We sell science toys online under our own brand, and parents keep asking for one that shows how turning a handle makes electricity. We want a hand-cranked generator robot kit: a robot figure on a stand, whose two eyes light up while a child turns a crank.

1. We expect to sell 50,000 kits a year. Aim for €3 a kit, packed, at the factory gate.
2. No batteries. Both eyes must be visibly lit at two turns a second, whichever way the crank is turned. "It doesn't work" is our commonest return.
3. Bursts of five turns a second must not burn anything out.
4. Turning the crank should take no more than 3 N at the handle. The other hand may steady the toy.
5. The handle must take a 20 N push towards its shaft, or in or out along the shaft, and a sudden jerk in the turning direction, all without damage.
6. It must meet EN 71-1 for ages eight and up. Where the crank passes fixed parts, the gap must be under 5 mm or over 12 mm, so that no finger is caught.
7. A child builds it with screwdrivers alone: no soldering, no spanner, no wet glue. A wrong connection must be impossible or harmless.
8. Built, it stays within 130 mm wide, 100 mm deep and 150 mm high, and weighs under 100 g.
9. Unbuilt, it packs into a box of 150 × 130 × 60 mm inside, and survives a 1 m drop in that box.
10. We want to change the robot's artwork between batches of 5,000 without paying for a new mould.

The designer's answer:

**Two volts from two turns a second**

A red or green LED needs about 2 V. A small 3 to 6 V brushed motor, turned as a generator, gives about 0.45 mV per rpm. Cranked directly at 120 rpm, it would give 0.05 V, so the crank must be geared up about forty times.

I could design that gear train, but its housings, shafts and gears are eight more moulded shapes. The cost aim rules that out. A TT gearmotor of 1:48 is mass-made and works backwards: three stages of 32:14 and one of 32:8 give 47.8. At its shaft it yields 21.5 mV per rpm, or 2.6 V at 120 rpm. I buy it whole, with leads.

**Height for a 30 mm crank**

Brush and bearing drag of about 1 mN·m at the rotor becomes 1 × 47.8 = 0.05 N·m at the crank, before gear friction. I allow 0.078 N·m for that friction and a stiff sample. A 30 mm crank then needs 1.7 N, or 2.6 N at worst. A 20 mm crank would need 3.9 N and miss the limit.

Laid lengthwise on the deck with its shaft level, the gearbox would have that shaft only 21 mm above the table, and the crank would strike the stand. So the gearmotor stands upright, motor down, with its shaft at 72 mm. The grip passes 38 mm above the table.

The stand could be one moulding with its upright, but that piece would be about 115 × 75 × 98 mm and could not enter a box 60 mm deep. I split it into a flat base and a holder. The holder plugs in with a tongue and takes two screws from below.

**A shove that the gearbox should not carry**

The gearbox walls support the shaft over only 17.5 mm, while the middle of the grip lies 32 mm beyond the root of the shaft's flats. A 20 N push towards the shaft puts 20 × 32 = 640 N·mm on that root. Over 14 mm³ that is 46 MPa, 70% of acetal's yield, at every shove.

The holder therefore carries a bush round the crank's hub, 35 mm from the gearbox's front wall. The front wall now answers the same push with 20 × 15 / 35 = 9 N. Where the socket grips the shaft, 24 mm from that wall, this gives 15 MPa, and a push along the axis about 29 MPa. The hub is 9 mm and the bush's land 9.2 mm. The crank is acetal, so it runs dry in the ABS bush.

The holder is a channel: a 2.4 mm plate with 1.8 mm flanges. Beside the bush, 20 N × 30 mm over about 80 mm³ gives 7.5 MPa. At the deck, a forward push on the raised grip gives 20 × 92 = 1,840 N·mm. Over a 10.5 mm lever the two foot screws share 175 N, about 3 MPa of shear in their ABS threads.

**Room for a finger**

The M3 × 25 bolts end 15.6 mm behind the toy's middle. I set the arm 13 mm behind them, which fixes the hub's length at 17.2 mm. At the bush, the gap to the arm is only 0.4 mm, too narrow for a finger.

**A jerk ends at a clutch**

A jerk on the crank has to accelerate the rotor through 47.8:1, and the gear teeth take the load. I specify the gearmotor with a slip clutch at 0.12 N·m, which is 4 N on the grip. That lies above the 0.078 N·m needed for turning. Not every TT gearmotor has this clutch, so the order must name it.

**Eyes that light both ways, with no soldering**

A plain LED would stay dark in one direction. I use two-lead red/green LEDs: red one way round, green the other. The lit chip also holds the reverse voltage on its neighbour to 2 V.

Each eye has 220 ohm in series. With both lit, the current in each is (2.6 − 2) / 227 = about 2.6 mA at 120 rpm, and (6.5 − 2) / 227 = 20 mA at 300 rpm, against a rating of 30 mA.

The eyes come ready wired to a plug, and the gearmotor's leads end in a matching socket. The connector is keyed. The socket snaps into the top of the holder, behind the figure. Slits 1 mm wide in the holder's flanges pinch the 1.2 mm motor leads, so a tug does not reach the terminals. Tape holds the eye leads to the back of the card.

**A face that changes by the batch**

A moulded figure would need its decoration applied afterwards, and a new outline would need a new mould. I use 1 mm card, printed and then cut on a steel-rule die. New artwork needs only a new print, and a new outline a new die.

The figure stands on the deck and sticks to the gearbox with two foam pads. They are 3 mm thick, so the card clears the 2.4 mm bolt heads. They also leave 9 mm between them for the 7 mm shaft end that turns in the gearbox's face.

**What the moulds ask for**

At 50,000 a year, moulding suits the base, holder, crank and grip. A solid base would weigh about 86 cm³ × 1.05 = 90 g, nearly the whole allowance. So it is a 2 mm shell, with ribs that lead the holder's load to the corner feet. Its deck also has five further cross-shaped sockets and two rows of small holes.

The holder's mould opens front to back, with one slide from below. The grip turns on a headed steel pin. An acetal stub of the same 3 mm would see 20 × 14 / 2.65 = 106 MPa with the push at the grip's end, and would yield. The steel pin's 2.4 mm tip sees 20 × 14 / 1.36 = 206 MPa, so its wire needs a yield agreed above that.

**Building it and taking it apart**

The factory presses the pin through the grip into the crank. The child then:

- plugs the holder into the base and screws it from below;
- slides the gearmotor in from the front;
- pushes the crank through the bush on to the shaft and screws it;
- lays the nuts in their pockets and bolts the gearmotor, now lined up by the crank;
- presses the leads into their slits and snaps in the socket;
- fits and tapes the eyes, sticks on the figure and plugs in.

The pockets hold the locking nuts, so no spanner is needed. The bolts end up behind the figure, so changing a gearmotor later costs a new pair of pads.

**Against the brief**

1. Cost: not costed; quotes for pieces, packing and factory work must be added up before release. The bought gearmotor, the die-cut card and having only four moulded pieces serve it.
2. Lit at two turns a second, both ways: to be tested. Each eye should get about 2.6 mA, but a motor that gives a tenth less voltage leaves only 1.4 mA, so the order must fix a least voltage.
3. Five turns a second: the eyes are safe at 20 mA. The rotor reaches 14,300 rpm, just above its 13,300 at 6 V, so the motor is to be tested and its maker asked to allow that speed.
4. Handle force: to be tested; estimated at 1.7 N without gear friction, 2.6 N with the allowance. The order must cap the turning torque at 3 N × 30 mm = 0.09 N·m. At the top of its turn the grip is pushed sideways, which tips the toy with 1.7 × 102 = 173 N·mm. Its weight holds it down with only 0.74 × 57.5 = 43 N·mm, so it needs the steadying hand.
5. 20 N push and jerk: to be tested. The stresses calculated for the plastics stay below yield, but four spots are weak. A forward push meets the gearbox's front wall after 0.2 mm, before the bush's end helps at 0.4 mm; the bush must grow by more than 0.2 mm. The 2 mm steel pin that joins the two ends of the gearmotor's shaft sees about 300 MPa from a push along the axis, and needs a named steel that bears it. The base may flex by a few millimetres, and its deck's stress is still to be worked out. The clutch's slip torque is an estimate and will scatter; its lower limit must be set above 0.09 N·m, its upper by the teeth.
6. Finger gap: met at nominal sizes, 13 mm, or about 12.5 mm with all play taken up. A long bolt can use most of what is left, so the gap is to be measured on samples. The rest of EN 71-1 is to be tested.
7. Screwdrivers only, safe connection: met, with nuts held in pockets, dry pads and tape, and one keyed connector.
8. Size: met, 115 × 87 × 131 mm of 130 × 100 × 150. Mass: met by estimate at 75 g of 100, to be weighed.
9. Box: met, as base, card and holder on its side stack to 10 + 1 + 26 = 37 mm of 60. The drop is to be tested, with the card flat against the base.
10. New artwork without a mould: met, as only the card's print changes.

design.py (build123d, millimetres) builds the pieces and their assembly, and ends with product, the parts list, where each made piece names the folder of its shop programs. Its other words: bodies: what moves as one, the first standing still; joins: how the copies of a body hold; joints: a tree, each at 0 in the pose drawn; holds_by: the pair that keeps a setting, or hand, or load; flexible: thin and springy; couples: gears, screws, belts and cables; cables: drawn only; order: each copy with the way it comes from, and how far; show: about six seconds of the product at work; yearly: how many are made in a year; spec: the ratings, loads, sizes and flows of such a product; drives: what moves each axis. Part 1 of 2:

FILE: design.py
"""Hand-cranked generator robot kit: a card robot whose eyes are lit by a back-driven TT gearmotor."""

import math

from build123d import *


DRAFT = 1
SHUT_DRAFT = 3
BORE_DRAFT = 0.5
LEAD_IN = 0.3
ROOT_R = 0.5
ON_PLANE = (Align.CENTER, Align.CENTER, Align.MIN)

# Screws: thread-forming 2.2 and 1.7, and ISO 7045 M3 with ISO 10511 locking nuts
TAP_D, TAP_PILOT, TAP_HEAD_D, TAP_HEAD_H = 2.2, 1.65, 4.2, 1.8
FINE_D, FINE_PILOT, FINE_CLEAR, FINE_HEAD_D, FINE_HEAD_H = 1.7, 1.35, 2, 3.2, 1.4
TAP_L, TAP_DEPTH = 8, 6.6
BOLT_D, BOLT_L, BOLT_HEAD_D, BOLT_HEAD_H = 3, 25, 5.6, 2.4
NUT_AF, NUT_HEX_H, NUT_H, NUT_COLLAR_D = 5.5, 2.4, 4, 5.2

# Base
BASE_W, BASE_D, BASE_H, BASE_R, BASE_EDGE_R = 115, 75, 10, 2, 1
BASE_WALL = 2
FOOT_L, ARCH_H, ARCH_SLOPE = 17, 4.5, 2
ROW_X, ROW_PITCH, ROW_HOLE = 50, 10.5, 2
SOCKET_XS, SOCKET_Y = (28.5, 47), 11.5
SOCKET_SLOT, SOCKET_KEY = (8, 2), (3, 7.5)
SOCKET_WALL, SOCKET_DEPTH = 1.2, 5
RIB_T, RIB_H, RIB_X, RIB_Y = 1.2, 6, 14, 24
FOOT_SCREWS, FOOT_SCREW_HOLE = [(-10, 2), (10, 2)], 2.6

# Figure: the right half of its outline from head to crotch, as (x, height above the deck, corner radius)
CARD_T, EYE_HOLE = 1, 4.8  # the 5 mm LEDs are a push fit in the card
FIGURE_H, HEAD_X, TORSO_X, NOTCH_R = 121, 24, 25, 0.5
EYE_PITCH, EYE_H = 20.5, 106.5
LEG_TOP, LEG_L, LEG_IN, LEG_OUT = 33.5, 25, 5, 13
SCALLOPS, SCALLOP_APEX, SCALLOP_R = 4, 17.5, 3
HEAD = [(HEAD_X, FIGURE_H, 4.5), (HEAD_X, 96, 30), (TORSO_X, 86, 30)]
ARM = [(TORSO_X, 82.5, NOTCH_R), (28.5, 81, 6), (30, 79, NOTCH_R), (28.5, 76, NOTCH_R), (33, 72.5, NOTCH_R), (37, 81, NOTCH_R)]
CLAW = [(35.5, 85.5, 9), (38, 99, 12), (44.5, 104.5, 2), (47, 102, 1.5), (43, 97, 6), (42.5, 92.5, NOTCH_R), (45.5, 92, 4),
        (47, 89.5, NOTCH_R), (51, 93, 6), (52, 99, 1.5), (55.5, 98, 2), (55, 89.5, 12), (46.5, 79.5, 9)]
UNDERARM = [(41, 79, NOTCH_R), (35, 65.5, 1), (TORSO_X, 70.5, NOTCH_R)]
HIP = [(TORSO_X, 52, 30), (22.5, 42, 20), (17.5, LEG_TOP, NOTCH_R)]
LEG = [corner for k in range(SCALLOPS) for corner in ((LEG_OUT, LEG_TOP - k * LEG_L / SCALLOPS, NOTCH_R if k else 0),
                                                      (SCALLOP_APEX, LEG_TOP - (k + 0.5) * LEG_L / SCALLOPS, SCALLOP_R))]
FOOT = [(LEG_OUT, LEG_TOP - LEG_L, 0), (20, 7.5, 14), (26, 3, 2), (24, 0, 2), (LEG_IN, 0, 4), (LEG_IN, LEG_TOP, NOTCH_R)]
FIGURE = HEAD + ARM + CLAW + UNDERARM + HIP + LEG + FOOT
EYE_XS = (-EYE_PITCH / 2, EYE_PITCH / 2)
PAD_W, PAD_H, PAD_T, PAD_R, PAD_X, PAD_Z = 6, 24, 3, 1, 7.5, 68

# TT gearmotor, bought whole and drawn in its main parts. Its gearbox's frame: origin on the output shaft, y down to the motor, z to the rear
SHAFT_Z = 72
BOX_W, BOX_HALF, BOX_TOP, BOX_END, BOX_R, BOX_EDGE_R = 22.4, 9.4, 11.2, 26.3, 4.5, 0.5
BOX_WALL, BOX_END_R = 1.3, 1.2
NECK_D, NECK_HALF, NECK_END = 22.2, 8.7, 38.8
LUG_W, LUG_H, LUG_TOP, LUG_LAND, LUG_L = 5.2, 2, 32.5, 2, 5
TAB_W, TAB_T, TAB_HOLE = 5, 2.7, 2.8
MOUNT_X, MOUNT_Y, MOUNT_HOLE, MOUNT_BOSS_R = 8.75, 20.6, 3.1, 2.6
CASE_SCREW_X, CASE_SCREW_Y, CASE_BOSS_R, CASE_PAD_R = 5.2, 23.5, 2.1, 2.8
CASE_SCREW_D, CASE_SCREW_L, CASE_HEAD_D, CASE_HEAD_H, CASE_PLAY = 2, 14, 3.6, 1.3, 0.2
PEG_D, PEG_H, PEG_HOLE, PEG_BOSS_R = 1.6, 2.2, 1.62, 1.8
TOP_PEG, END_PEG = (8.9, -8.6), (9.4, 24.3)
PIN_D, PIN_L, PIN_TIGHT, PIN_SLIP, PIN_FREE = 2, 18, 1.98, 2.02, 2.05
PIN_END_GAP, PIN_BOSS_D, PIN_CAP_D, PIN_CAP_H = 0.25, 4, 4.6, 2
KNURL_H, KNURL_L, KNURL_TEETH = 0.1, 2.5, 12  # on the motor's shaft
FLOOR = BOX_HALF - BOX_WALL
MOUNTS = [(side * MOUNT_X, MOUNT_Y) for side in (-1, 1)]
CASE_SCREWS = [(side * CASE_SCREW_X, CASE_SCREW_Y) for side in (-1, 1)]
PEGS = [(side * x, y) for x, y in (TOP_PEG, END_PEG) for side in (-1, 1)]

# Its gears: three stages of 32:14 and a crown stage of 32:8 step the crank up 47.8 times
# They run in grease, which is not drawn
MODULE, PRESSURE_ANGLE, BACKLASH = 0.5, 20, 0.1
WHEEL_TEETH, PINION_TEETH, CROWN_TEETH, MOTOR_TEETH = 32, 14, 32, 8
SHIFT, MOTOR_SHIFT, MOTOR_PINION_D = 0.3, 0.35, 5.2
CENTRES = MODULE * (WHEEL_TEETH + PINION_TEETH) / 2
STAGE, CROWN_STAGE = WHEEL_TEETH / PINION_TEETH, CROWN_TEETH / MOTOR_TEETH
WHEEL_W, COMPOUND_L, OUTPUT_W = 1.6, 4.6, 2.2
CROWN_R_IN, CROWN_R_OUT, CROWN_WEB, CROWN_ROOT, CROWN_TIP, CROWN_L = 7.9, 9, 1.25, 1.75, 2.8, 7.75
CROWN_RIM_R, CROWN_HUB_D, CROWN_HUB_L, CROWN_CORE, CROWN_CORE_L = 7.7, 8.5, 4.2, (4.1, 6.2), 2.8
CROWN_AT, LOWER_AT, UPPER_AT, OUTPUT_AT, SEAT_GAP = -4.5, 3.3, 0.8, 5.5, 0.05
BACKING_W, BACKING_T = 4, 1.2
MOTOR_PINION_L, MOTOR_PINION_BORE, MOTOR_PINION_AT = 5, 1.95, 4.2

# Its output shaft and a stub are pressed on the two ends of the upper pin, and run in both walls, 17.5 apart
COLLAR_D, COLLAR_T, END_FLOAT, JOURNAL_D, JOURNAL_HOLE, JOURNAL_END = 9, 1, 0.2, 7, 7.15, 10
SHAFT_D, SHAFT_AF, SHAFT_END = 5.4, 3.7, 18.4  # TT output shaft
OUTPUT_BORE_L = PIN_L + PIN_END_GAP - FLOOR - OUTPUT_AT

# Its slip clutch: two spring bows on the shaft, drawn as they sit, click over notches in the output gear before a tooth is overloaded.
# Each is held at both ends and has its nose in the middle, so that it slips alike both ways round
SLIP_TORQUE = 0.12  # N m, an estimate
CLUTCH_R, CLUTCH_WEB, CLUTCH_PLAY, CLUTCH_BOWS, CLUTCH_NOTCHES = 5.7, 0.6, 0.15, 2, 18
CLUTCH_BOW_T, CLUTCH_BOW_SPAN, CLUTCH_COLLAR_D = 0.8, 132, 8.5
NOTCH_DEPTH, NOTCH_W = 0.3, 1

# Its size 130 motor; its frame: front face at z = 0, shaft up
MOTOR_D, MOTOR_AF, CAN_L, CAN_T, CAP_L = 20, 15, 20.5, 0.6, 4.5
NOSE_D, NOSE_H, TAIL_D, TAIL_H, MOTOR_PLAY, SEAT_PLAY = 6, 1.6, 10, 2.2, 0.2, 0.02
AXLE_D, AXLE_OUT, AXLE_BORE = 2, 9.4, 2.05
MAGNET_BORE, MAGNET_L, MAGNET_SPAN, CORE_Z = 13.6, 13, 12.4, -10.5
CORE_D, CORE_L, CORE_HUB, POLE_W, SHOE_T, POLE_GAP = 12.8, 9, 4, 2, 1, 1.6
COIL_T, COIL_FROM, COIL_TO = 1.3, 2.2, 4.8
COMMUTATOR_D, COMMUTATOR_L, CAP_WALL = 3.6, 5, 1  # three segments, drawn as one ring
BRUSH_T, BRUSH_W, TERMINAL_X, TERMINAL_EYE = 0.3, 2.2, 8.5, 1.1
BRUSH_LEAF_T, BRUSH_PRESS = 0.15, 0.2
BRUSH_HOLDER = (8.6, 0.7, 3.4)
MOTOR_L = CAN_L + CAP_L
MOTOR_Z = SHAFT_Z - BOX_END
BRUSH_Z = -CAN_L - 2

# Its strap; its frame: the motor's end face at z = 0
STRAP_T, STRAP_W, STRAP_BEND_R = 0.9, 9, 1.2
STRAP_HEAD_W, STRAP_HEAD_FROM, STRAP_WEB = 11.5, 10.5, 3.2
STRAP_HOLE, STRAP_RING_D = TAIL_D + 0.3, 14.5
STRAP_TIGHT = 0.3  # the strap is so much too short, and pulls the motor home
WINDOW_W, WINDOW_L = LUG_W + 0.6, LUG_L + 0.4
WINDOW_TOP = BOX_END + MOTOR_L - LUG_TOP - STRAP_TIGHT
STRAP_TOP = WINDOW_TOP + STRAP_WEB

# Holder, a channel round the gearmotor's back and sides; its frame: the middle of the deck
PEDESTAL_H, PEDESTAL_FRONT, SLOT_W, SLOT_L, SLOT_Z = 8, -8.5, 1.5, 2.5, 5
HOLDER_H, HOLDER_R, HOLDER_WALL, CHANNEL_PLAY = 88, 2, 1.8, 0.2
PLATE_T, FLANGE_KNEE, FLANGE_TOP, FLANGE_TOP_L = 2.4, 20, 68, 6
SPACER_D, SPACER_L, BOLT_CLEAR, NUT_POCKET_AF, CAP_HOLE = 8.4, 2, 3.5, 5.6, 5.4
BUSH_D, BUSH_PLAY, BUSH_LAND, THRUST_GAP = 13, 0.2, 3, 0.4
CRADLE_T, CRADLE_H, ROOM_W, ROOM_H, ROOM_R = 1.4, 1.2, 22, 6.5, 0.7
TONGUE_L, TONGUE_PLAY, FOOT_BOSS_R = 4, 0.2, 2.3
CLIP_H, CLIP_W, CLIP_DEPTH = 16, 1, 2.8
JAW_W, JAW_T, JAW_PLAY, BARB_H, BARB_L, STOP_T, STOP_H = 4.5, 1.2, 0.1, 0.5, 1.6, 1, 0.7
CHANNEL_W = BOX_W + 2 * CHANNEL_PLAY
HOLDER_W = CHANNEL_W + 2 * HOLDER_WALL
PLATE_FRONT = BOX_HALF + SPACER_L
PLATE_BACK = PLATE_FRONT + PLATE_T
BOLT_Z = SHAFT_Z - MOUNT_Y
BOLTS = [(x, BOLT_Z - BASE_H) for x, _ in MOUNTS]

# Crank and grip; the crank's frame: the mouth of its socket at z = 0
CRANK_R, CRANK_ANGLE, CRANK_END_D = 30, 14, 8
FINGER_GAP = 13  # from the arm to all that it passes; EN 71-1 asks for more than 12 at a starting handle
HUB_D, SOCKET_BOSS_D, SOCKET_L, SOCKET_GRIP, SOCKET_TIGHT = 12, 9, 7, 3, 0.04
ARM_T, ARM_RIM, POCKET_FROM, POCKET_TO = 5, 1.8, 9.6, 24.5
CRANK_FLOOR, CRANK_RECESS_D, CRANK_BOSS_D, CRANK_BOSS_H = 2, 5.4, 6, 1
GRIP_D, GRIP_L, GRIP_BORE, GRIP_PLAY, GRIP_RECESS = 7.6, 14, 3.25, 0.25, 1.5
GRIP_PIN_D, GRIP_TIP_D, GRIP_TIP_HOLE, GRIP_HEAD_D, GRIP_HEAD_H = 3, 2.4, 2.36, 4.8, 1.1
CRANK_AT = SHAFT_END - SOCKET_L
HUB_L = BOLT_L - BOX_HALF + FINGER_GAP - CRANK_AT
CRANK_BACK = HUB_L + ARM_T
BUSH_END = CRANK_AT + HUB_L - THRUST_GAP
GRIP_TIP_L = ARM_T + CRANK_BOSS_H - 0.5
GRIP_SHANK_L = GRIP_L - GRIP_RECESS + 2 * GRIP_PLAY

# Eyes, bought ready wired; the LED's frame: the back of its flange at z = 0
LED_D, LED_L, LED_FLANGE_D, LED_FLANGE_T = 5, 8.6, 5.8, 1
PRONG_PITCH, PRONG_T, PRONG_BACK, PRONG_DOWN = 2.54, 0.5, 1.4, 7
RESISTOR_D, RESISTOR_L, RESISTOR_LEAD, SPLICE_L = 1.9, 3.4, 3.5, 2
SLEEVE_T, SLEEVE_TIGHT, SLEEVE_L, SHORT_SLEEVE_L = 0.2, 0.04, 12, 7
TAPE_L, TAPE_W, TAPE_T, TAPE_Z = 16, 6, 0.15, 92
WIRE_D, MOTOR_WIRE_D = 1, 1.2
CARD_BACK = -BOX_HALF - PAD_T
TAPED_Y = CARD_BACK + (WIRE_D + TAPE_T) / 2
TERMINAL_Z = MOTOR_Z + BRUSH_Z
EYE_Z = BASE_H + EYE_H
PRONG_Y = CARD_BACK + LED_FLANGE_T + PRONG_BACK
PRONG_END_Z = EYE_Z - PRONG_DOWN
RESISTOR_Y = PRONG_Y - PRONG_T
RESISTOR_Z = PRONG_END_Z + SPLICE_L - RESISTOR_LEAD - RESISTOR_L / 2

# Keyed two-pin connector, 2.5 pitch; its frame: the socket's mouth at x = 0, the plug comes from -x
SHROUD_L, SHROUD_W, SHROUD_H, SOCKET_TAIL_L = 7, 7.4, 5.8, 7
PLUG_L, PLUG_W, PLUG_H, PLUG_IN, PLUG_PLAY, PLUG_RIM, PLUG_WALL = 12, 5.7, 4.1, 6, 0.1, 1.5, 0.6
KEY_W, KEY_H, DETENT_AT, DETENT_L, DETENT_H = 1, 0.4, 1.5, 1.6, 0.4
CONTACT_PITCH, CONTACT_W, CONTACT_H, CONTACT_SUNK = 2.5, 1.6, 2.4, 2
CONTACT_PIN, CONTACT_PIN_L, CONTACT_TIGHT = 0.64, 5.5, 0.04
CONNECTOR_X, CONNECTOR_Y, CONNECTOR_Z, PLUG_TURN_R = -11, PLATE_FRONT - SHROUD_W / 2, 92, 5
POLES = [(side * CONTACT_PITCH / 2, 0) for side in (-1, 1)]


def mirrored(half):
    """The corners of an outline that is symmetric about x = 0, from those of its right half."""
    return [*half, *((-x, y, r) for x, y, r in reversed(half))]


def outline(corners):
    """A face through corners (x, y, radius)."""
    if sum(a[0] * b[1] - a[1] * b[0] for a, b in zip(corners, corners[1:] + corners[:1])) < 0:
        corners = corners[::-1]
    with BuildSketch() as face:
        with BuildLine():
            FilletPolyline(*[(x, y) for x, y, _ in corners], radius=[r for _, _, r in corners], close=True)
        make_face()
    return face.sketch.face()


def drafted(corners, height):
    """A block on that outline, whose sides lean in."""
    with BuildPart() as block:
        extrude(outline(corners), height)
        draft(block.faces().sort_by(Axis.Z)[1:-1], Plane.XY, DRAFT)
    return block.part


def cored_holes(places, diameter, start, depth):
    """Holes from the height start along z, of that diameter at their far end and wider at their mouth by the draft."""
    with BuildPart() as holes:
        with BuildSketch(Plane.XY.offset(start + depth)):
            with Locations(places):
                Circle(diameter / 2)
        extrude(amount=-depth, taper=-BORE_DRAFT)
    return holes.part


def double_d(diameter, flats):
    """A circle with two flats, which face y."""
    with BuildSketch() as face:
        Circle(diameter / 2)
        Rectangle(diameter + 1, flats, mode=Mode.INTERSECT)
    return face.sketch


def knurl(diameter):
    """The crests that a straight knurl raises on a shaft."""
    with BuildSketch() as crests:
        with PolarLocations(diameter / 2, KNURL_TEETH):
            RegularPolygon(KNURL_H, 3)
    return crests.sketch


def involute(angle):
    return math.tan(angle) - angle


def half_tooth(teeth, shift, radius):
    """Half the angle that an involute tooth takes up at that radius, without backlash."""
    alpha = math.radians(PRESSURE_ANGLE)
    base = MODULE * teeth / 2 * math.cos(alpha)
    return (math.pi / 2 + 2 * shift * math.tan(alpha)) / teeth + involute(alpha) - involute(math.acos(min(base / radius, 1)))


def gear_face(teeth, shift, tip_d=None):
    """An involute spur gear with round roots and a tooth on +x. Each gear of a pair gives half the backlash."""
    pitch = MODULE * teeth / 2
    root = pitch - MODULE * (1.25 - shift)
    tip = tip_d / 2 if tip_d else pitch + MODULE * (1 + shift)
    start = pitch * math.cos(math.radians(PRESSURE_ANGLE))
    flank = [(r, half_tooth(teeth, shift, r) - BACKLASH / 4 / pitch) for r in (start, (2 * start + tip) / 3, tip)]
    step = 2 * math.pi / teeth

    def at(radius, angle):
        return radius * math.cos(angle), radius * math.sin(angle)

    with BuildSketch() as face:
        with BuildLine():
            for middle in (k * step for k in range(teeth)):
                for side in (-1, 1):
                    ThreePointArc(*[at(r, middle + side * a) for r, a in flank])
                Line(at(tip, middle - flank[-1][1]), at(tip, middle + flank[-1][1]))
                ThreePointArc(at(start, middle + flank[0][1]), at(root, middle + step / 2), at(start, middle + step - flank[0][1]))
        make_face()
    return face.sketch.face()


def crown_section(radius):
    """A crown tooth's section at that radius: the rack which the motor pinion rolls on there."""
    rolling = radius / CROWN_STAGE
    slope = math.tan(math.acos(MODULE * MOTOR_TEETH / 2 * math.cos(math.radians(PRESSURE_ANGLE)) / rolling))
    half = math.pi * radius / CROWN_TEETH - rolling * half_tooth(MOTOR_TEETH, MOTOR_SHIFT, rolling) - BACKLASH / 2
    root, tip = (half + (-CROWN_AT - rolling - z) * slope for z in (CROWN_ROOT, CROWN_TIP))
    with BuildSketch(Plane.YZ.offset(radius)) as face:
        Polygon((-root, CROWN_ROOT), (root, CROWN_ROOT), (tip, CROWN_TIP), (-tip, CROWN_TIP), align=None)
    return face.sketch.face()


def base_skin():
    """The base as a solid block, before it is hollowed."""
    with BuildPart() as skin:
        with BuildSketch():
            RectangleRounded(BASE_W, BASE_D, BASE_R)
        extrude(amount=BASE_H, taper=SHUT_DRAFT)
        fillet(skin.edges().group_by(Axis.Z)[-1], BASE_EDGE_R)
    return skin.part


def make_base():
    under_deck = Plane.XY.offset(BASE_H - BASE_WALL)
    sockets = [(side * x, 0) for x in SOCKET_XS for side in (-1, 1)] + [(0, -SOCKET_Y), (0, SOCKET_Y)]
    with BuildPart() as base:
        add(base_skin())
        with BuildPart(mode=Mode.SUBTRACT) as hollow:
            with BuildSketch():
                RectangleRounded(BASE_W - 2 * BASE_WALL, BASE_D - 2 * BASE_WALL, BASE_R / 2)
            extrude(amount=BASE_H - BASE_WALL, taper=SHUT_DRAFT)
            fillet(hollow.edges().group_by(Axis.Z)[-1], ROOT_R)
        # Arches leave a foot at each corner
        for plane, length in ((Plane.XZ, BASE_W), (Plane.YZ, BASE_D)):
            half = length / 2 - FOOT_L
            with BuildSketch(plane):
                Polygon((-half, 0), (half, 0), (half - ARCH_SLOPE, ARCH_H), (ARCH_SLOPE - half, ARCH_H), align=None)
            extrude(amount=BASE_W, both=True, mode=Mode.SUBTRACT)
        # Ribs carry the holder's load to the feet, and each socket has a collar under the deck
        for (x, y), length, width in (((0, RIB_Y), BASE_W - 1.5 * BASE_WALL, RIB_T), ((RIB_X, 0), RIB_T, 2 * RIB_Y)):
            with BuildSketch(under_deck.offset(ROOT_R)):
                with Locations((x, y), (-x, -y)):
                    Rectangle(length, width)
            extrude(amount=-RIB_H - ROOT_R, taper=BORE_DRAFT)
        with BuildSketch(under_deck):
            with Locations(sockets):
                SlotOverall(*(size + 2 * SOCKET_WALL for size in SOCKET_SLOT))
                RectangleRounded(*(size + 2 * SOCKET_WALL for size in SOCKET_KEY), SOCKET_WALL)
        extrude(amount=BASE_WALL - SOCKET_DEPTH)
        # Cross sockets
        with BuildSketch(Plane.XY.offset(BASE_H)):
            with Locations(sockets):
                SlotOverall(*SOCKET_SLOT)
                Rectangle(*SOCKET_KEY)
        extrude(amount=-SOCKET_DEPTH, taper=-BORE_DRAFT, mode=Mode.SUBTRACT)
        # Two rows of small holes
        with BuildSketch(Plane.XY.offset(BASE_H)):
            with Locations([(side * ROW_X, k * ROW_PITCH) for side in (-1, 1) for k in (-2, -1, 1, 2)]):
                Circle(ROW_HOLE / 2)
            with Locations(FOOT_SCREWS):
                Circle(FOOT_SCREW_HOLE / 2)
        extrude(amount=-BASE_WALL, mode=Mode.SUBTRACT)
    return base.part


def across(y):
    """The plane square to y at that place: x to the right, y up, its normal to the front."""
    return Plane.XZ.offset(-y)


def holder_channel():
    """Pedestal, upright plate and the two flanges that stiffen it."""
    with BuildPart() as channel:
        with BuildSketch(across(PLATE_BACK)):
            RectangleRounded(HOLDER_W, 2 * HOLDER_H, HOLDER_R)
        extrude(amount=PLATE_BACK - PEDESTAL_FRONT, taper=BORE_DRAFT)
        with BuildSketch(across(PLATE_FRONT)):
            with Locations((0, PEDESTAL_H + HOLDER_H / 2)):
                RectangleRounded(CHANNEL_W, HOLDER_H, ROOM_R)
        extrude(amount=PLATE_BACK - PEDESTAL_FRONT, taper=-BORE_DRAFT, mode=Mode.SUBTRACT)
        with BuildSketch(Plane.YZ):
            Polygon((PEDESTAL_FRONT, 0), (PLATE_BACK, 0), (PLATE_BACK, HOLDER_H), (PLATE_FRONT, HOLDER_H), (PLATE_FRONT, FLANGE_TOP + FLANGE_TOP_L),
                    (PLATE_FRONT - FLANGE_TOP_L, FLANGE_TOP), (PEDESTAL_FRONT, FLANGE_KNEE), align=None)
        extrude(amount=HOLDER_W, both=True, mode=Mode.INTERSECT)
    return channel.part


def jaw_wedge():
    """The width of the socket's jaws and of their window, which narrows toward the front where steel shuts on steel."""
    with BuildPart() as wedge:
        with BuildSketch(across(PLATE_BACK)):
            with Locations((CONNECTOR_X + SHROUD_L / 2, CONNECTOR_Z - BASE_H)):
                Rectangle(JAW_W, 2 * SHROUD_H)
        extrude(amount=2 * SHROUD_W, taper=SHUT_DRAFT)
    return wedge.part


def socket_jaws():
    """Two barbed jaws that snap over the socket's shroud, and a stop at each end of it."""
    middle, height = CONNECTOR_X + SHROUD_L / 2, CONNECTOR_Z - BASE_H
    inside, catch = SHROUD_H / 2 + JAW_PLAY, PLATE_FRONT - SHROUD_W - JAW_PLAY
    lean = (PLATE_FRONT - catch) * math.tan(math.radians(BORE_DRAFT))
    jaw = [(PLATE_FRONT, inside + lean), (catch, inside), (catch, inside - BARB_H), (catch - BARB_L / 4, inside - BARB_H + lean / 4),
           (catch - BARB_L, inside + JAW_T / 3), (catch - BARB_L, inside + JAW_T - lean), (PLATE_FRONT, inside + JAW_T + lean)]
    with BuildPart() as jaws:
        with BuildSketch(Plane.YZ.offset(middle)):
            for side in (-1, 1):
                add(outline([(y, height + side * z, 0) for y, z in jaw]))
        extrude(amount=JAW_W, both=True)
        add(jaw_wedge(), mode=Mode.INTERSECT)
        with BuildSketch(across(PLATE_FRONT)):
            with Locations([(middle + side * (SHROUD_L + STOP_T + 2 * JAW_PLAY) / 2, height) for side in (-1, 1)]):
                Rectangle(STOP_T, SHROUD_H)
        extrude(amount=STOP_H)
    return jaws.part


def jaw_window():
    """The window behind the jaws, run on to their barbs."""
    depth = PLATE_T + SHROUD_W + JAW_PLAY
    with BuildPart() as window:
        with BuildSketch(across(PLATE_BACK - depth)):
            with Locations((CONNECTOR_X + SHROUD_L / 2, CONNECTOR_Z - BASE_H)):
                Rectangle(JAW_W, SHROUD_H + 2 * JAW_PLAY)
        extrude(amount=-depth, taper=-BORE_DRAFT)
        add(jaw_wedge(), mode=Mode.INTERSECT)
    return window.part


def pedestal_room():
    """The hollow under the pedestal, round the two screw bosses and the tongue's root."""
    side, (x, y) = ROOM_W / 2, FOOT_SCREWS[1]
    rear, tongue_x, tongue_y = PLATE_BACK - HOLDER_WALL, SOCKET_SLOT[0] / 2 + ROOT_R, SOCKET_Y - SOCKET_SLOT[1] / 2
    half = [(side, PEDESTAL_FRONT + HOLDER_WALL, ROOM_R), (side, y - FOOT_BOSS_R, ROOM_R), (x - FOOT_BOSS_R, y - FOOT_BOSS_R, FOOT_BOSS_R - LEAD_IN),
            (x - FOOT_BOSS_R, y + FOOT_BOSS_R, FOOT_BOSS_R - LEAD_IN), (side, y + FOOT_BOSS_R, ROOM_R),
            (side, rear, ROOM_R), (tongue_x, rear, ROOM_R), (tongue_x, tongue_y, ROOM_R)]
    with BuildPart() as room:
        add(drafted(mirrored(half), ROOM_H))
        fillet(room.edges().group_by(Axis.Z)[-1], ROOT_R)
        add(cored_holes(FOOT_SCREWS, TAP_PILOT, 0, TAP_DEPTH))
    return room.part


def nut_pockets():
    """Closed pockets that keep the ISO 10511 M3 nuts from turning."""
    with BuildPart() as pockets:
        with BuildSketch(across(PLATE_FRONT)):
            with Locations(BOLTS):
                RegularPolygon(NUT_POCKET_AF / 2, 6, major_radius=False, rotation=30)
        extrude(amount=-PLATE_T, taper=-BORE_DRAFT)
    return pockets.part


def bush_bore():
    """The bore for the crank's hub: it bears on a land at the outer end."""
    land, start = (SOCKET_BOSS_D + BUSH_PLAY) / 2, BUSH_END - BUSH_LAND
    mouth = land + (start - BOX_HALF) * math.tan(math.radians(DRAFT))
    with BuildPart() as bore:
        with BuildSketch(Plane.XY.offset(SHAFT_Z - BASE_H)):
            Polygon((0, BOX_HALF), (mouth, BOX_HALF), (land, start), (land, BUSH_END - LEAD_IN), (land + LEAD_IN, BUSH_END), (0, BUSH_END), align=None)
        revolve(axis=Axis((0, 0, SHAFT_Z - BASE_H), (0, 1, 0)))
    return bore.part


def make_holder():
    shaft = (0, SHAFT_Z - BASE_H)
    with BuildPart() as holder:
        add(holder_channel())
        # Two rails cradle the motor's rear boss
        with BuildSketch(across(PLATE_FRONT)):
            with Locations([(side * (TAIL_D + MOTOR_PLAY + CRADLE_T) / 2, PEDESTAL_H) for side in (-1, 1)]):
                Rectangle(CRADLE_T, 2 * CRADLE_H)
        extrude(amount=PLATE_FRONT + TAIL_D / 2, taper=BORE_DRAFT)
        # The gearbox is seated on three places, clear of its strap: a pad at each bolt and a ring round the shaft
        with BuildSketch(across(PLATE_FRONT)):
            with Locations(BOLTS):
                Circle(SPACER_D / 2)
            with Locations(shaft):
                Circle(BUSH_D / 2)
        extrude(amount=SPACER_L)
        with BuildSketch(across(PLATE_BACK)):
            with Locations(shaft):
                Circle(BUSH_D / 2)
        extrude(amount=PLATE_BACK - BUSH_END, taper=DRAFT)
        fillet(holder.faces().filter_by(Plane.XZ).filter_by_position(Axis.Y, PLATE_BACK - 0.01, PLATE_BACK + 0.01)[0].inner_wires()[0].edges(), ROOM_R)
        add(bush_bore(), mode=Mode.SUBTRACT)
        # Holes on the TT gearmotor's 17.5 centres, and one that clears its round boss
        with BuildSketch(across(PLATE_BACK)):
            with Locations(BOLTS):
                Circle(BOLT_CLEAR / 2)
            with Locations((0, SHAFT_Z - BASE_H - CENTRES)):
                Circle(CAP_HOLE / 2)
        extrude(amount=PLATE_T + SPACER_L, taper=-BORE_DRAFT, mode=Mode.SUBTRACT)
        add(nut_pockets(), mode=Mode.SUBTRACT)
        # A slit in each flange pinches a motor lead, and takes any pull off its terminal
        root, half = PEDESTAL_FRONT + CLIP_DEPTH, CLIP_W / 2
        mouth = half + CLIP_DEPTH * math.tan(math.radians(BORE_DRAFT))
        slit = [(root, half), (PEDESTAL_FRONT + 2 * LEAD_IN, mouth), (PEDESTAL_FRONT, mouth + 2 * LEAD_IN)]
        with BuildSketch(Plane.YZ):
            add(outline([(y, CLIP_H + z, 0) for y, z in slit] + [(y, CLIP_H - z, 0) for y, z in reversed(slit)]))
        extrude(amount=HOLDER_W, both=True, mode=Mode.SUBTRACT)
        # The socket's seat
        add(socket_jaws())
        add(jaw_window(), mode=Mode.SUBTRACT)
        add(pedestal_room(), mode=Mode.SUBTRACT)
        # The tongue plugs into the base's rear socket
        with BuildSketch():
            with Locations((0, SOCKET_Y)):
                SlotOverall(*(size - TONGUE_PLAY for size in SOCKET_SLOT))
        extrude(amount=-TONGUE_L, taper=BORE_DRAFT)
        chamfer(holder.edges().group_by(Axis.Z)[0], LEAD_IN)
        with BuildSketch(across(PEDESTAL_FRONT)):
            with Locations((0, SLOT_Z)):
                SlotOverall(SLOT_L, SLOT_W, rotation=90)
        extrude(amount=-2 * HOLDER_WALL, mode=Mode.SUBTRACT)
    return holder.part


def housing_skin(side):
    """The outside of the gearbox's front (-1) or rear (1) half, with the motor neck and the strap's lug."""
    with BuildPart() as skin:
        add(drafted(mirrored([(BOX_W / 2, -BOX_TOP, BOX_R), (BOX_W / 2, BOX_END, BOX_END_R)]), BOX_HALF))
        fillet(skin.edges().group_by(Axis.Z)[-1], BOX_EDGE_R)
        with BuildPart():
            extrude(Plane.XZ.offset(BOX_WALL - BOX_END) * double_d(NECK_D, 2 * NECK_HALF), -NECK_END)
            with BuildSketch():
                Rectangle(2 * NECK_END, 2 * NECK_END)
            extrude(amount=BOX_HALF, taper=SHUT_DRAFT, mode=Mode.INTERSECT)
        with BuildSketch(Plane.XY.offset(NECK_HALF)):
            with Locations((0, LUG_TOP + LUG_L / 2)):
                Rectangle(LUG_W, LUG_L)
        with BuildSketch(Plane.XY.offset(NECK_HALF + LUG_H)):
            with Locations((0, LUG_TOP + LUG_LAND / 2)):
                Rectangle(LUG_W - 0.2, LUG_LAND)
        loft()
        if side < 0:
            with BuildSketch():
                with Locations((0, -BOX_TOP - TAB_W / 2 + BOX_WALL / 4)):
                    RectangleRounded(TAB_W, TAB_W + BOX_WALL / 2, 0.5)
            extrude(amount=TAB_T)
            mirror(about=Plane.XY, mode=Mode.REPLACE)
        else:
            with Locations((0, CENTRES, BOX_HALF)):
                Cylinder(PIN_CAP_D / 2, PIN_CAP_H, align=ON_PLANE)
            fillet(skin.edges().group_by(Axis.Z)[-1], BOX_EDGE_R)
    return skin.part


def housing_room(side):
    """The room for gears and motor in one half; its outline runs round the bosses of pegs and screws."""
    wall, top, end = BOX_W / 2 - BOX_WALL, BOX_WALL - BOX_TOP, BOX_END - BOX_WALL
    peg_x, peg_y = TOP_PEG[0] - PEG_BOSS_R, TOP_PEG[1] + PEG_BOSS_R
    mount_x, mount_y = MOUNT_X - MOUNT_BOSS_R, MOUNT_Y - MOUNT_BOSS_R
    screw_x, screw_y = CASE_SCREW_X - CASE_BOSS_R, CASE_SCREW_Y - CASE_BOSS_R
    half = [(peg_x, top, ROOT_R), (peg_x, peg_y, PEG_BOSS_R), (wall, peg_y, ROOT_R), (wall, mount_y, ROOT_R), (mount_x, mount_y, MOUNT_BOSS_R),
            (mount_x, screw_y, ROOT_R), (screw_x, screw_y, CASE_BOSS_R), (screw_x, end, ROOT_R)]
    with BuildPart() as gears:
        add(drafted(mirrored(half), FLOOR))
        fillet(gears.edges().group_by(Axis.Z)[-1], ROOT_R / 2)
    with BuildPart() as room:
        # Seat of the size 130 motor: can and front boss
        extrude(Plane.XZ.offset(BOX_WALL / 2 - BOX_END) * double_d(MOTOR_D + SEAT_PLAY, MOTOR_AF + SEAT_PLAY), -CAN_L)
        with BuildSketch():
            with Locations((0, BOX_END - MOTOR_AF / 2 * math.tan(math.radians(BORE_DRAFT)) + CAN_L)):
                Rectangle(2 * CAN_L, 2 * CAN_L)
        extrude(amount=BOX_HALF, taper=BORE_DRAFT, mode=Mode.INTERSECT)
        with Locations(Location((0, BOX_END, 0), (90, 0, 0))):
            Cylinder((NOSE_D + SEAT_PLAY) / 2, 3 * BOX_WALL)
        split(bisect_by=Plane.XY)
        add(gears.part)
        if side < 0:
            mirror(about=Plane.XY, mode=Mode.REPLACE)
        else:
            with BuildSketch(Plane.XY.offset(FLOOR)):
                with Locations(CASE_SCREWS):
                    Circle(CASE_PAD_R)
            extrude(amount=-CASE_HEAD_H, mode=Mode.SUBTRACT)
    return room.part


def make_front_housing():
    with BuildPart() as housing:
        add(housing_skin(-1))
        add(housing_room(-1), mode=Mode.SUBTRACT)
        with Locations((0, 0, -FLOOR)):
            CounterSinkHole(JOURNAL_HOLE / 2, JOURNAL_HOLE / 2 + LEAD_IN / 2, BOX_WALL, 90)
        # The lower pin is pressed into the boss on which the crown gear sits
        with BuildSketch(Plane.XY.offset(CROWN_AT)):
            with Locations((0, CENTRES)):
                Circle(PIN_BOSS_D / 2)
        extrude(amount=-FLOOR - CROWN_AT, taper=-BORE_DRAFT)
        with Locations((0, CENTRES, CROWN_AT)):
            CounterSinkHole(PIN_TIGHT / 2, PIN_D / 2 + LEAD_IN, FLOOR + CROWN_AT, 90)
        # A rib behind the crown's rim keeps it in mesh with the motor's pinion
        with BuildSketch(Plane.XY.offset(CROWN_AT - SEAT_GAP)):
            with Locations((0, CENTRES + (CROWN_R_IN + CROWN_R_OUT) / 2)):
                SlotOverall(BACKING_W, BACKING_T)
        extrude(amount=SEAT_GAP - FLOOR - CROWN_AT, taper=-BORE_DRAFT)
        with Locations(PEGS):
            Cylinder(PEG_D / 2, PEG_H, align=ON_PLANE)
        chamfer(housing.edges().group_by(Axis.Z)[-1], LEAD_IN)
        add(cored_holes(MOUNTS, MOUNT_HOLE, 0, -BOX_HALF), mode=Mode.SUBTRACT)
        with Locations(CASE_SCREWS):
            Hole(CASE_SCREW_D / 2, FLOOR)
        with Locations((0, -BOX_TOP - TAB_W / 2)):
            Hole(TAB_HOLE / 2)
    return housing.part


def make_rear_housing():
    seat = LOWER_AT + COMPOUND_L + SEAT_GAP
    with BuildPart() as housing:
        add(housing_skin(1))
        add(housing_room(1), mode=Mode.SUBTRACT)
        with Locations(Location((0, 0, FLOOR), (180, 0, 0))):
            CounterSinkHole(JOURNAL_HOLE / 2, JOURNAL_HOLE / 2 + LEAD_IN / 2, BOX_WALL, 90)
        # A boss limits the end float of the gears on the lower pin
        with Locations((0, CENTRES, seat)):
            Cylinder(PIN_BOSS_D / 2, FLOOR - seat, align=ON_PLANE)
        with Locations(Location((0, CENTRES, seat), (180, 0, 0))):
            CounterSinkHole(PIN_SLIP / 2, PIN_SLIP / 2 + LEAD_IN, PIN_L + PIN_END_GAP - FLOOR - seat, 90)
        add(cored_holes(PEGS, PEG_HOLE, 0, FLOOR), mode=Mode.SUBTRACT)
        add(cored_holes(MOUNTS, MOUNT_HOLE, 0, BOX_HALF), mode=Mode.SUBTRACT)
        with Locations([(x, y, BOX_HALF) for x, y in CASE_SCREWS]):
            CounterBoreHole((CASE_SCREW_D + CASE_PLAY) / 2, (CASE_HEAD_D + CASE_PLAY) / 2, CASE_HEAD_H, BOX_HALF)
    return housing.part


def clutch_notches(count):
    """Vees round the clutch's bore: the gear's notches, and the noses that sit in them."""
    with BuildSketch() as vees:
        with PolarLocations(CLUTCH_R - CLUTCH_PLAY, count):
            Polygon((0, -NOTCH_W / 2), (NOTCH_DEPTH, 0), (0, NOTCH_W / 2), (-NOTCH_DEPTH, 0), align=None)
    return vees.sketch


def make_output_gear():
    with BuildPart() as gear:
        extrude(gear_face(WHEEL_TEETH, -SHIFT), OUTPUT_W)
        with BuildSketch(Plane.XY.offset(CLUTCH_WEB)):
            Circle(CLUTCH_R)
            add(clutch_notches(CLUTCH_NOTCHES))
        extrude(amount=OUTPUT_W, mode=Mode.SUBTRACT)
        Hole((PIN_BOSS_D + SEAT_GAP) / 2)
    return gear.part


def make_output_shaft():
    outer = CLUTCH_R - CLUTCH_PLAY
    slot_w = outer - CLUTCH_BOW_T - JOURNAL_D / 2
    with BuildLine() as slot:
        CenterArc((0, 0), (JOURNAL_D + slot_w) / 2, -CLUTCH_BOW_SPAN / 2, CLUTCH_BOW_SPAN)
    with BuildPart() as shaft:
        with BuildSketch(Plane.XY.offset(CLUTCH_WEB)):
            Circle(outer)
            with PolarLocations(0, CLUTCH_BOWS):
                SlotArc(slot.wire(), slot_w, mode=Mode.SUBTRACT)
            add(clutch_notches(CLUTCH_BOWS))
        extrude(amount=OUTPUT_W - CLUTCH_WEB)
        Cylinder(PIN_BOSS_D / 2, CLUTCH_WEB, align=ON_PLANE)
        with Locations((0, 0, OUTPUT_W)):
            Cylinder(CLUTCH_COLLAR_D / 2, FLOOR - END_FLOAT - OUTPUT_AT - OUTPUT_W, align=ON_PLANE)
        with Locations((0, 0, CLUTCH_WEB)):
            Cylinder(JOURNAL_D / 2, JOURNAL_END - OUTPUT_AT - CLUTCH_WEB, align=ON_PLANE)
        chamfer(shaft.edges().group_by(Axis.Z)[-1], LEAD_IN)
        shoulder = shaft.faces().sort_by(Axis.Z)[-1]
        extrude(Plane.XY.offset(shoulder.center().Z) * double_d(SHAFT_D, SHAFT_AF), SHAFT_END - JOURNAL_END, dir=(0, 0, 1))
        chamfer(shaft.edges().group_by(Axis.Z)[-1], LEAD_IN)
        # Its inner end is pressed on the upper pin; the outer end takes the crank's screw
        with Locations(Rot(180, 0, 0)):
            CounterSinkHole(PIN_TIGHT / 2, PIN_D / 2 + LEAD_IN, OUTPUT_BORE_L, 90)
        with Locations((0, 0, SHAFT_END - OUTPUT_AT)):
            Hole(FINE_PILOT / 2, TAP_DEPTH)
    return shaft.part


def make_shaft_stub():
    """The front journal of the output shaft, flush with the gearbox's face at z = 0."""
    length = BOX_HALF + UPPER_AT - SEAT_GAP
    with BuildPart() as stub:
        Cylinder(JOURNAL_D / 2, BOX_WALL + END_FLOAT, align=ON_PLANE)
        chamfer(stub.edges().group_by(Axis.Z)[0], LEAD_IN / 2)
        with Locations((0, 0, BOX_WALL + END_FLOAT)):
            Cylinder(COLLAR_D / 2, COLLAR_T, align=ON_PLANE)
        Cylinder(PIN_BOSS_D / 2, length, align=ON_PLANE)
        with Locations((0, 0, length)):
            CounterSinkHole(PIN_TIGHT / 2, PIN_D / 2 + LEAD_IN, length - BOX_WALL, 90)
    return stub.part


def make_compound_gear():
    with BuildPart() as gear:
        extrude(gear_face(WHEEL_TEETH, -SHIFT), WHEEL_W)
        extrude(gear_face(PINION_TEETH, SHIFT), COMPOUND_L)
        with Locations(Rot(180, 0, 0)):
            CounterSinkHole(PIN_FREE / 2, PIN_FREE / 2 + LEAD_IN, COMPOUND_L, 90)
    return gear.part


def make_crown_gear():
    radii = (CROWN_R_IN, (CROWN_R_IN + CROWN_R_OUT) / 2, CROWN_R_OUT - 0.05)
    with BuildPart() as tooth:
        loft([crown_section(radius) for radius in radii], ruled=True)
    with BuildPart() as gear:
        Cylinder(CROWN_R_OUT, CROWN_ROOT, align=ON_PLANE)
        with Locations((0, 0, CROWN_WEB)):
            Cylinder(CROWN_RIM_R, CROWN_ROOT, align=ON_PLANE, mode=Mode.SUBTRACT)
        with PolarLocations(0, CROWN_TEETH):
            add(tooth.part)
        extrude(gear_face(PINION_TEETH, SHIFT), CROWN_L)
        # The pinion stands on a plain hub, which is cored out from the back
        Cylinder(CROWN_HUB_D / 2, CROWN_HUB_L, align=ON_PLANE)
        fillet(gear.edges().filter_by_position(Axis.Z, CROWN_WEB - 0.01, CROWN_WEB + 0.01).sort_by(SortBy.LENGTH)[0], ROOT_R)
        with BuildSketch():
            Circle(CROWN_CORE[1] / 2)
            Circle(CROWN_CORE[0] / 2, mode=Mode.SUBTRACT)
        extrude(amount=CROWN_CORE_L, mode=Mode.SUBTRACT)
        with Locations(Rot(180, 0, 0)):
            CounterSinkHole(PIN_FREE / 2, PIN_FREE / 2 + LEAD_IN, CROWN_L, 90)
    return gear.part


def make_motor_pinion():
    with BuildPart() as gear:
        extrude(gear_face(MOTOR_TEETH, MOTOR_SHIFT, MOTOR_PINION_D), MOTOR_PINION_L)
        with Locations(Rot(180, 0, 0)):
            CounterSinkHole(MOTOR_PINION_BORE / 2, MOTOR_PINION_BORE / 2 + LEAD_IN / 2, MOTOR_PINION_L, 90)
    return gear.part


def strap_arch(grow):
    """The room between the strap's legs, grown by so much. The legs lean out, and touch the neck at its end."""
    foot, top = (NECK_HALF + grow + (z - BOX_END - MOTOR_L + NECK_END) * math.tan(math.radians(BORE_DRAFT)) for z in (-grow, STRAP_TOP))
    with BuildPart() as arch:
        extrude(Plane.YZ * outline(mirrored([(foot, -grow, STRAP_BEND_R + grow), (top, STRAP_TOP, 0)])), 2 * STRAP_RING_D, both=True)
    return arch.part


def make_motor_strap():
    waist, head = STRAP_W / 2, STRAP_HEAD_W / 2
    band = [(waist, -2 * STRAP_T, 0), (waist, STRAP_HEAD_FROM, 1), (head, STRAP_HEAD_FROM + 1.5, 1), (head, STRAP_TOP, 2)]
    with BuildPart() as strap:
        add(strap_arch(STRAP_T))
        add(strap_arch(0), mode=Mode.SUBTRACT)
        extrude(Plane.XZ * outline(mirrored(band)), 2 * NECK_HALF, both=True, mode=Mode.INTERSECT)
        with BuildSketch(Plane.XZ):
            with Locations((0, WINDOW_TOP - WINDOW_L / 2)):
                Rectangle(WINDOW_W, WINDOW_L)
        extrude(amount=2 * NECK_HALF, both=True, mode=Mode.SUBTRACT)
        # A ring goes round the motor's rear boss
        with BuildSketch():
            Circle(STRAP_RING_D / 2)
        extrude(amount=-STRAP_T)
        Hole(STRAP_HOLE / 2, STRAP_T)
    return strap.part


def crank_outline(inset, start=0, end=CRANK_R):
    """The tapered arm between two places along it, drawn in by inset."""
    radius = [(HUB_D + (CRANK_END_D - HUB_D) * x / CRANK_R) / 2 - inset for x in (start, end)]
    lean = (radius[0] - radius[1]) / (end - start)
    near, far = ((x + r * lean, r * math.sqrt(1 - lean**2)) for x, r in zip((start, end), radius))
    with BuildSketch() as face:
        with BuildLine():
            ThreePointArc(near, (start - radius[0], 0), (near[0], -near[1]))
            Line((near[0], -near[1]), (far[0], -far[1]))
            ThreePointArc((far[0], -far[1]), (end + radius[1], 0), far)
            Line(far, near)
        make_face()
    return face.sketch.face()


def screw_well():
    """The well in the crank's hub down to its screw; it widens in the arm, to keep the walls even."""
    with BuildPart() as well:
        add(cored_holes([(0, 0)], HUB_D - 2 * ARM_RIM, CRANK_BACK, CRANK_FLOOR - ARM_T))
        fillet(well.edges().group_by(Axis.Z)[0], ROOM_R)
        add(cored_holes([(0, 0)], CRANK_RECESS_D, CRANK_BACK, SOCKET_L + CRANK_FLOOR - CRANK_BACK))
    return well.part


def make_crank():
    with BuildPart() as crank:
        extrude(Plane.XY.offset(CRANK_BACK) * crank_outline(0), ARM_T, dir=(0, 0, -1), taper=DRAFT)
        # The hub is a journal in the holder's bush
        with BuildSketch(Plane.XY.offset(HUB_L)):
            Circle(SOCKET_BOSS_D / 2)
        extrude(amount=-HUB_L, taper=BORE_DRAFT)
        chamfer(crank.edges().group_by(Axis.Z)[0], LEAD_IN)
        with Locations((CRANK_R, 0, CRANK_BACK)):
            Cylinder(CRANK_BOSS_D / 2, CRANK_BOSS_H, align=ON_PLANE)
        with BuildPart(mode=Mode.SUBTRACT) as pocket:
            extrude(Plane.XY.offset(HUB_L) * crank_outline(ARM_RIM, POCKET_FROM, POCKET_TO), ARM_T - CRANK_FLOOR)
            fillet(pocket.edges().group_by(Axis.Z)[-1], ROOM_R)
        # Socket for the TT output shaft, 5.4 across and 3.7 over the flats
        extrude(double_d(SHAFT_D - SOCKET_TIGHT, SHAFT_AF - SOCKET_TIGHT), SOCKET_L, dir=(0, 0, 1), mode=Mode.SUBTRACT)
        extrude(Plane.XY.offset(SOCKET_L - SOCKET_GRIP) * double_d(SHAFT_D, SHAFT_AF), SOCKET_L - SOCKET_GRIP, dir=(0, 0, -1), taper=-DRAFT, mode=Mode.SUBTRACT)
        chamfer(crank.faces().sort_by(Axis.Z)[0].inner_wires()[0].edges(), LEAD_IN)
        add(screw_well(), mode=Mode.SUBTRACT)
        Hole(FINE_CLEAR / 2)
        with Locations((CRANK_R, 0, CRANK_BACK + CRANK_BOSS_H)):
            CounterSinkHole(GRIP_TIP_HOLE / 2, GRIP_TIP_HOLE / 2 + LEAD_IN / 2, ARM_T + CRANK_BOSS_H, 90)
    return crank.part


def make_grip():
    with BuildPart() as grip:
        with BuildSketch(Plane.XY.offset(GRIP_L)):
            Circle(GRIP_D / 2)
        extrude(amount=-GRIP_L, taper=DRAFT)
        fillet(grip.edges().group_by(Axis.Z)[0], 0.6)
        with BuildSketch(Plane.XY.offset(GRIP_L - GRIP_RECESS)):
            Circle(GRIP_BORE / 2)
        extrude(amount=GRIP_RECESS - GRIP_L, taper=-BORE_DRAFT, mode=Mode.SUBTRACT)
        with Locations((0, 0, GRIP_L)):
            Hole(GRIP_HEAD_D / 2 + GRIP_PLAY, GRIP_RECESS)
    return grip.part


def grip_pin_profile():
    """The grip pin as (radius, z), from its knurled tip to its head; its shoulder is at z = 0."""
    tip, shank, head, top = GRIP_TIP_D / 2, GRIP_PIN_D / 2, GRIP_HEAD_D / 2, GRIP_SHANK_L + GRIP_HEAD_H
    return [(0, -GRIP_TIP_L), (tip - LEAD_IN, -GRIP_TIP_L), (tip, LEAD_IN - GRIP_TIP_L), (tip, 0), (shank, 0), (shank, GRIP_SHANK_L),
            (head, GRIP_SHANK_L), (head, top - LEAD_IN), (head - LEAD_IN, top), (0, top)]


def make_grip_pin():
    # The knurl on its tip is drawn plain
    with BuildPart() as pin:
        with BuildSketch(Plane.XZ):
            Polygon(*grip_pin_profile(), align=None)
        revolve(axis=Axis.Z)
    return pin.part


def make_figure():
    with BuildPart() as figure:
        extrude(outline(mirrored(FIGURE)), CARD_T)
        with Locations([(x, EYE_H) for x in EYE_XS]):
            Hole(EYE_HOLE / 2)
    return figure.part


def make_foam_pad():
    with BuildPart() as pad:
        with BuildSketch():
            RectangleRounded(PAD_W, PAD_H, PAD_R)
        extrude(amount=PAD_T)
    return pad.part


def make_motor_can():
    with BuildPart() as can:
        extrude(double_d(MOTOR_D, MOTOR_AF), CAN_L, dir=(0, 0, -1))
        fillet(can.edges().group_by(Axis.Z)[-1], CAN_T)
        Cylinder(NOSE_D / 2, NOSE_H, align=ON_PLANE)
        extrude(Plane.XY.offset(-CAN_T) * double_d(MOTOR_D - 2 * CAN_T, MOTOR_AF - 2 * CAN_T), CAN_L, dir=(0, 0, -1), mode=Mode.SUBTRACT)
        Hole(NOSE_D / 2 - CAN_T)
    return can.part


def make_motor_bush():
    with BuildPart() as bush:
        with Locations((0, 0, -CAN_T)):
            Cylinder(NOSE_D / 2 - CAN_T, NOSE_H + CAN_T, align=ON_PLANE)
        Hole(AXLE_BORE / 2)
    return bush.part


def make_motor_magnet():
    with BuildPart() as magnet:
        with BuildSketch():
            Circle(MOTOR_D / 2 - CAN_T)
            Circle(MAGNET_BORE / 2, mode=Mode.SUBTRACT)
            Rectangle(MOTOR_D, MAGNET_SPAN, align=(Align.MIN, Align.CENTER), mode=Mode.INTERSECT)
        extrude(amount=MAGNET_L / 2, both=True)
    return magnet.part


def make_motor_brush():
    """A spring leaf that presses on the commutator, drawn unbent, and ends outside the cap as a solder terminal."""
    inner, face = COMMUTATOR_D / 2, -MOTOR_AF / 2
    root = face + CAP_WALL
    tip = inner - BRUSH_PRESS * (root - inner) / root
    with BuildPart() as brush:
        with BuildSketch():
            Polygon((tip, inner), (inner, root), (inner, face - BRUSH_T), (TERMINAL_X, face - BRUSH_T), (TERMINAL_X, face), (inner + BRUSH_T, face),
                    (inner + BRUSH_T, root), (inner + BRUSH_LEAF_T, root), (tip + BRUSH_LEAF_T, inner), align=None)
        extrude(amount=BRUSH_W / 2, both=True)
        with Locations(Location((TERMINAL_X - TERMINAL_EYE, face, 0), (90, 0, 0))):
            Hole(TERMINAL_EYE / 2)
    return brush.part


def make_motor_brush_holder():
    """The pale block on the end cap from which the terminals come out."""
    with BuildPart() as block:
        with Locations((0, -MOTOR_AF / 2, BRUSH_Z)):
            Box(*BRUSH_HOLDER, align=(Align.CENTER, Align.MAX, Align.CENTER))
        with Locations([(side * (COMMUTATOR_D + TERMINAL_X) / 2, -MOTOR_AF / 2, BRUSH_Z) for side in (-1, 1)]):
            Box(TERMINAL_X, BRUSH_T, BRUSH_W, align=(Align.CENTER, Align.MAX, Align.CENTER), mode=Mode.SUBTRACT)
    return block.part

def make_motor_end_cap():
    with BuildPart() as cap:
        extrude(Plane.XY.offset(-CAN_L) * double_d(MOTOR_D, MOTOR_AF), CAP_L, dir=(0, 0, -1))
        fillet(cap.edges().group_by(Axis.Z)[0], CAN_T)
        with Locations((0, 0, -MOTOR_L - TAIL_H)):
            Cylinder(TAIL_D / 2, TAIL_H, align=ON_PLANE)
        chamfer(cap.edges().group_by(Axis.Z)[0], LEAD_IN)
        extrude(Plane.XY.offset(-CAN_L) * double_d(MOTOR_D - 2 * CAP_WALL, MOTOR_AF - 2 * CAP_WALL), CAP_L - CAP_WALL, dir=(0, 0, -1), mode=Mode.SUBTRACT)
        with Locations([(side * (COMMUTATOR_D + BRUSH_T) / 2, -MOTOR_AF / 2, BRUSH_Z) for side in (-1, 1)]):
            Box(BRUSH_T, 3 * CAP_WALL, BRUSH_W, mode=Mode.SUBTRACT)
        with Locations((0, 0, -CAN_L)):
            Hole(AXLE_BORE / 2)
    return cap.part


def make_motor_rotor():
    """Shaft, knurled for the pinion, and three-pole core. The core's insulated 0.5 mm laminations of electrical steel are drawn as one block"""
    with BuildPart() as rotor:
        with BuildSketch(Plane.XY.offset(CORE_Z)):
            Circle(CORE_D / 2)
            Circle(CORE_D / 2 - SHOE_T, mode=Mode.SUBTRACT)
            with PolarLocations(CORE_D / 2, 3, 60):
                Rectangle(3 * SHOE_T, POLE_GAP, mode=Mode.SUBTRACT)
            with PolarLocations(0, 3):
                Rectangle((CORE_D - SHOE_T) / 2, POLE_W, align=(Align.MIN, Align.CENTER))
            Circle(CORE_HUB / 2)
        extrude(amount=CORE_L / 2, both=True)
        with Locations((0, 0, -MOTOR_L - TAIL_H)):
            Cylinder(AXLE_D / 2, MOTOR_L + TAIL_H + AXLE_OUT, align=ON_PLANE)
        chamfer(rotor.edges().group_by(Axis.Z)[-1], LEAD_IN)
        extrude(Plane.XY.offset(MOTOR_PINION_AT + (MOTOR_PINION_L - KNURL_L) / 2) * knurl(AXLE_D), KNURL_L)
        with Locations((0, 0, CORE_Z)):
            Cylinder(CORE_HUB / 2, -CORE_Z - CAN_T - MOTOR_PLAY, align=ON_PLANE)
    return rotor.part


def make_motor_coil():
    with BuildPart() as coil:
        with BuildSketch(Plane.YZ.offset(COIL_FROM)):
            RectangleRounded(POLE_W + 2 * COIL_T, CORE_L + 2 * COIL_T, COIL_T)
            Rectangle(POLE_W, CORE_L, mode=Mode.SUBTRACT)
        extrude(amount=COIL_TO - COIL_FROM)
    return coil.part


def make_motor_commutator():
    with BuildPart() as commutator:
        with Locations((0, 0, CAP_WALL - MOTOR_L + MOTOR_PLAY)):
            Cylinder(COMMUTATOR_D / 2, COMMUTATOR_L, align=ON_PLANE)
            Hole(AXLE_D / 2)
    return commutator.part


def make_led():
    """A 5 mm LED with both legs bent down; the resistor's leg is at -x."""
    with BuildPart() as led:
        Cylinder(LED_D / 2, LED_L - LED_D / 2, align=ON_PLANE)
        with Locations((0, 0, LED_L - LED_D / 2)):
            Sphere(LED_D / 2)
        Cylinder(LED_FLANGE_D / 2, LED_FLANGE_T, align=ON_PLANE)
        near, far, half = PRONG_T / 2 - PRONG_BACK, -PRONG_T / 2 - PRONG_BACK, PRONG_T / 2
        leg = outline([(half, 0, 0), (half, far, 2 * PRONG_T), (-PRONG_DOWN, far, 0), (-PRONG_DOWN, near, 0), (-half, near, PRONG_T), (-half, 0, 0)])
        for side in (-1, 1):
            extrude(Plane.YZ.offset(side * PRONG_PITCH / 2) * leg, PRONG_T / 2, both=True)
    return led.part


def make_resistor():
    with BuildPart() as resistor:
        Cylinder(RESISTOR_D / 2, RESISTOR_L)
        fillet(resistor.edges().filter_by(GeomType.CIRCLE), 0.4)
        Cylinder(PRONG_T / 2, RESISTOR_L + 2 * RESISTOR_LEAD)
    return resistor.part


def make_resistor_sleeve():
    with BuildPart() as sleeve:
        Cylinder(RESISTOR_D / 2 + SLEEVE_T, SLEEVE_L)
        Hole((RESISTOR_D - SLEEVE_TIGHT) / 2)
    return sleeve.part


def make_splice_sleeve():
    """Shrunk on the LED's leg above, and on the lead below."""
    with BuildPart() as sleeve:
        Cylinder(WIRE_D / 2 + 1.5 * SLEEVE_T, SHORT_SLEEVE_L)
        Box(PRONG_T - SLEEVE_TIGHT, PRONG_T - SLEEVE_TIGHT, SHORT_SLEEVE_L, mode=Mode.SUBTRACT)
        with Locations((0, 0, SPLICE_L / 2 - SHORT_SLEEVE_L)):
            Cylinder(WIRE_D / 2 + 0.05, SHORT_SLEEVE_L, align=ON_PLANE, mode=Mode.SUBTRACT)
    return sleeve.part


def make_head_tape():
    """A strip stuck to the card across an eye's two leads, which takes a pull off its splices."""
    rise, top, foot = WIRE_D + TAPE_T, (PRONG_PITCH + WIRE_D) / 2, PRONG_PITCH / 2 + 1.5 * WIRE_D
    under = [(-TAPE_L / 2, 0), (-foot, 0), (-top, rise), (top, rise), (foot, 0), (TAPE_L / 2, 0)]
    with BuildPart() as tape:
        with BuildSketch():
            Polygon(*under, *[(x, y + TAPE_T) for x, y in reversed(under)], align=None)
        extrude(amount=TAPE_W / 2, both=True)
    return tape.part


def plug_section(play=0):
    """The plug's body with its key rib, which lets it in one way only."""
    with BuildSketch() as section:
        Rectangle(PLUG_W + 2 * play, PLUG_H + 2 * play)
        with Locations((0, PLUG_H / 2)):
            Rectangle(KEY_W + 2 * play, 2 * (KEY_H + play))
    return section.sketch


def contact_rooms(nose, tail, wall):
    """The rooms of two contacts along x, from nose to tail, with their pins' holes through the wall ahead and their leads' ways behind."""
    way = 1 if tail > nose else -1
    with BuildPart() as rooms:
        for (width, height), start, length in (((CONTACT_W, CONTACT_H), nose, tail - nose),
                                               ((CONTACT_PIN + 2 * PLUG_PLAY,) * 2, nose, -way * wall),
                                               ((CONTACT_W - LEAD_IN, CONTACT_H - PLUG_PLAY), tail, way * CONTACT_SUNK)):
            with BuildSketch(Plane.YZ.offset(start)):
                with Locations(POLES):
                    Rectangle(width, height)
            extrude(amount=length)
    return rooms.part


def make_socket():
    with BuildPart() as socket:
        with BuildSketch(Plane.YZ):
            Rectangle(SHROUD_W, SHROUD_H)
        extrude(amount=SHROUD_L)
        with BuildSketch(Plane.YZ):
            Rectangle(PLUG_W, PLUG_H)
        extrude(amount=SHROUD_L + SOCKET_TAIL_L)
        extrude(Plane.YZ * plug_section(PLUG_PLAY), PLUG_IN, dir=(1, 0, 0), mode=Mode.SUBTRACT)
        add(contact_rooms(SHROUD_L, SHROUD_L + SOCKET_TAIL_L - CONTACT_SUNK, SHROUD_L - PLUG_IN), mode=Mode.SUBTRACT)
        with Locations((DETENT_AT + DETENT_L / 2, 0, -SHROUD_H / 2)):
            Box(DETENT_L + PLUG_PLAY, KEY_W + 2 * PLUG_PLAY, SHROUD_H, mode=Mode.SUBTRACT)
    return socket.part


def make_socket_pin():
    with BuildPart() as pin:
        with BuildSketch(Plane.YZ.offset(SHROUD_L)):
            Rectangle(CONTACT_W, CONTACT_H)
        extrude(amount=SOCKET_TAIL_L - CONTACT_SUNK)
        with BuildSketch(Plane.YZ.offset(SHROUD_L)):
            Rectangle(CONTACT_PIN, CONTACT_PIN)
        extrude(amount=-CONTACT_PIN_L)
    return pin.part
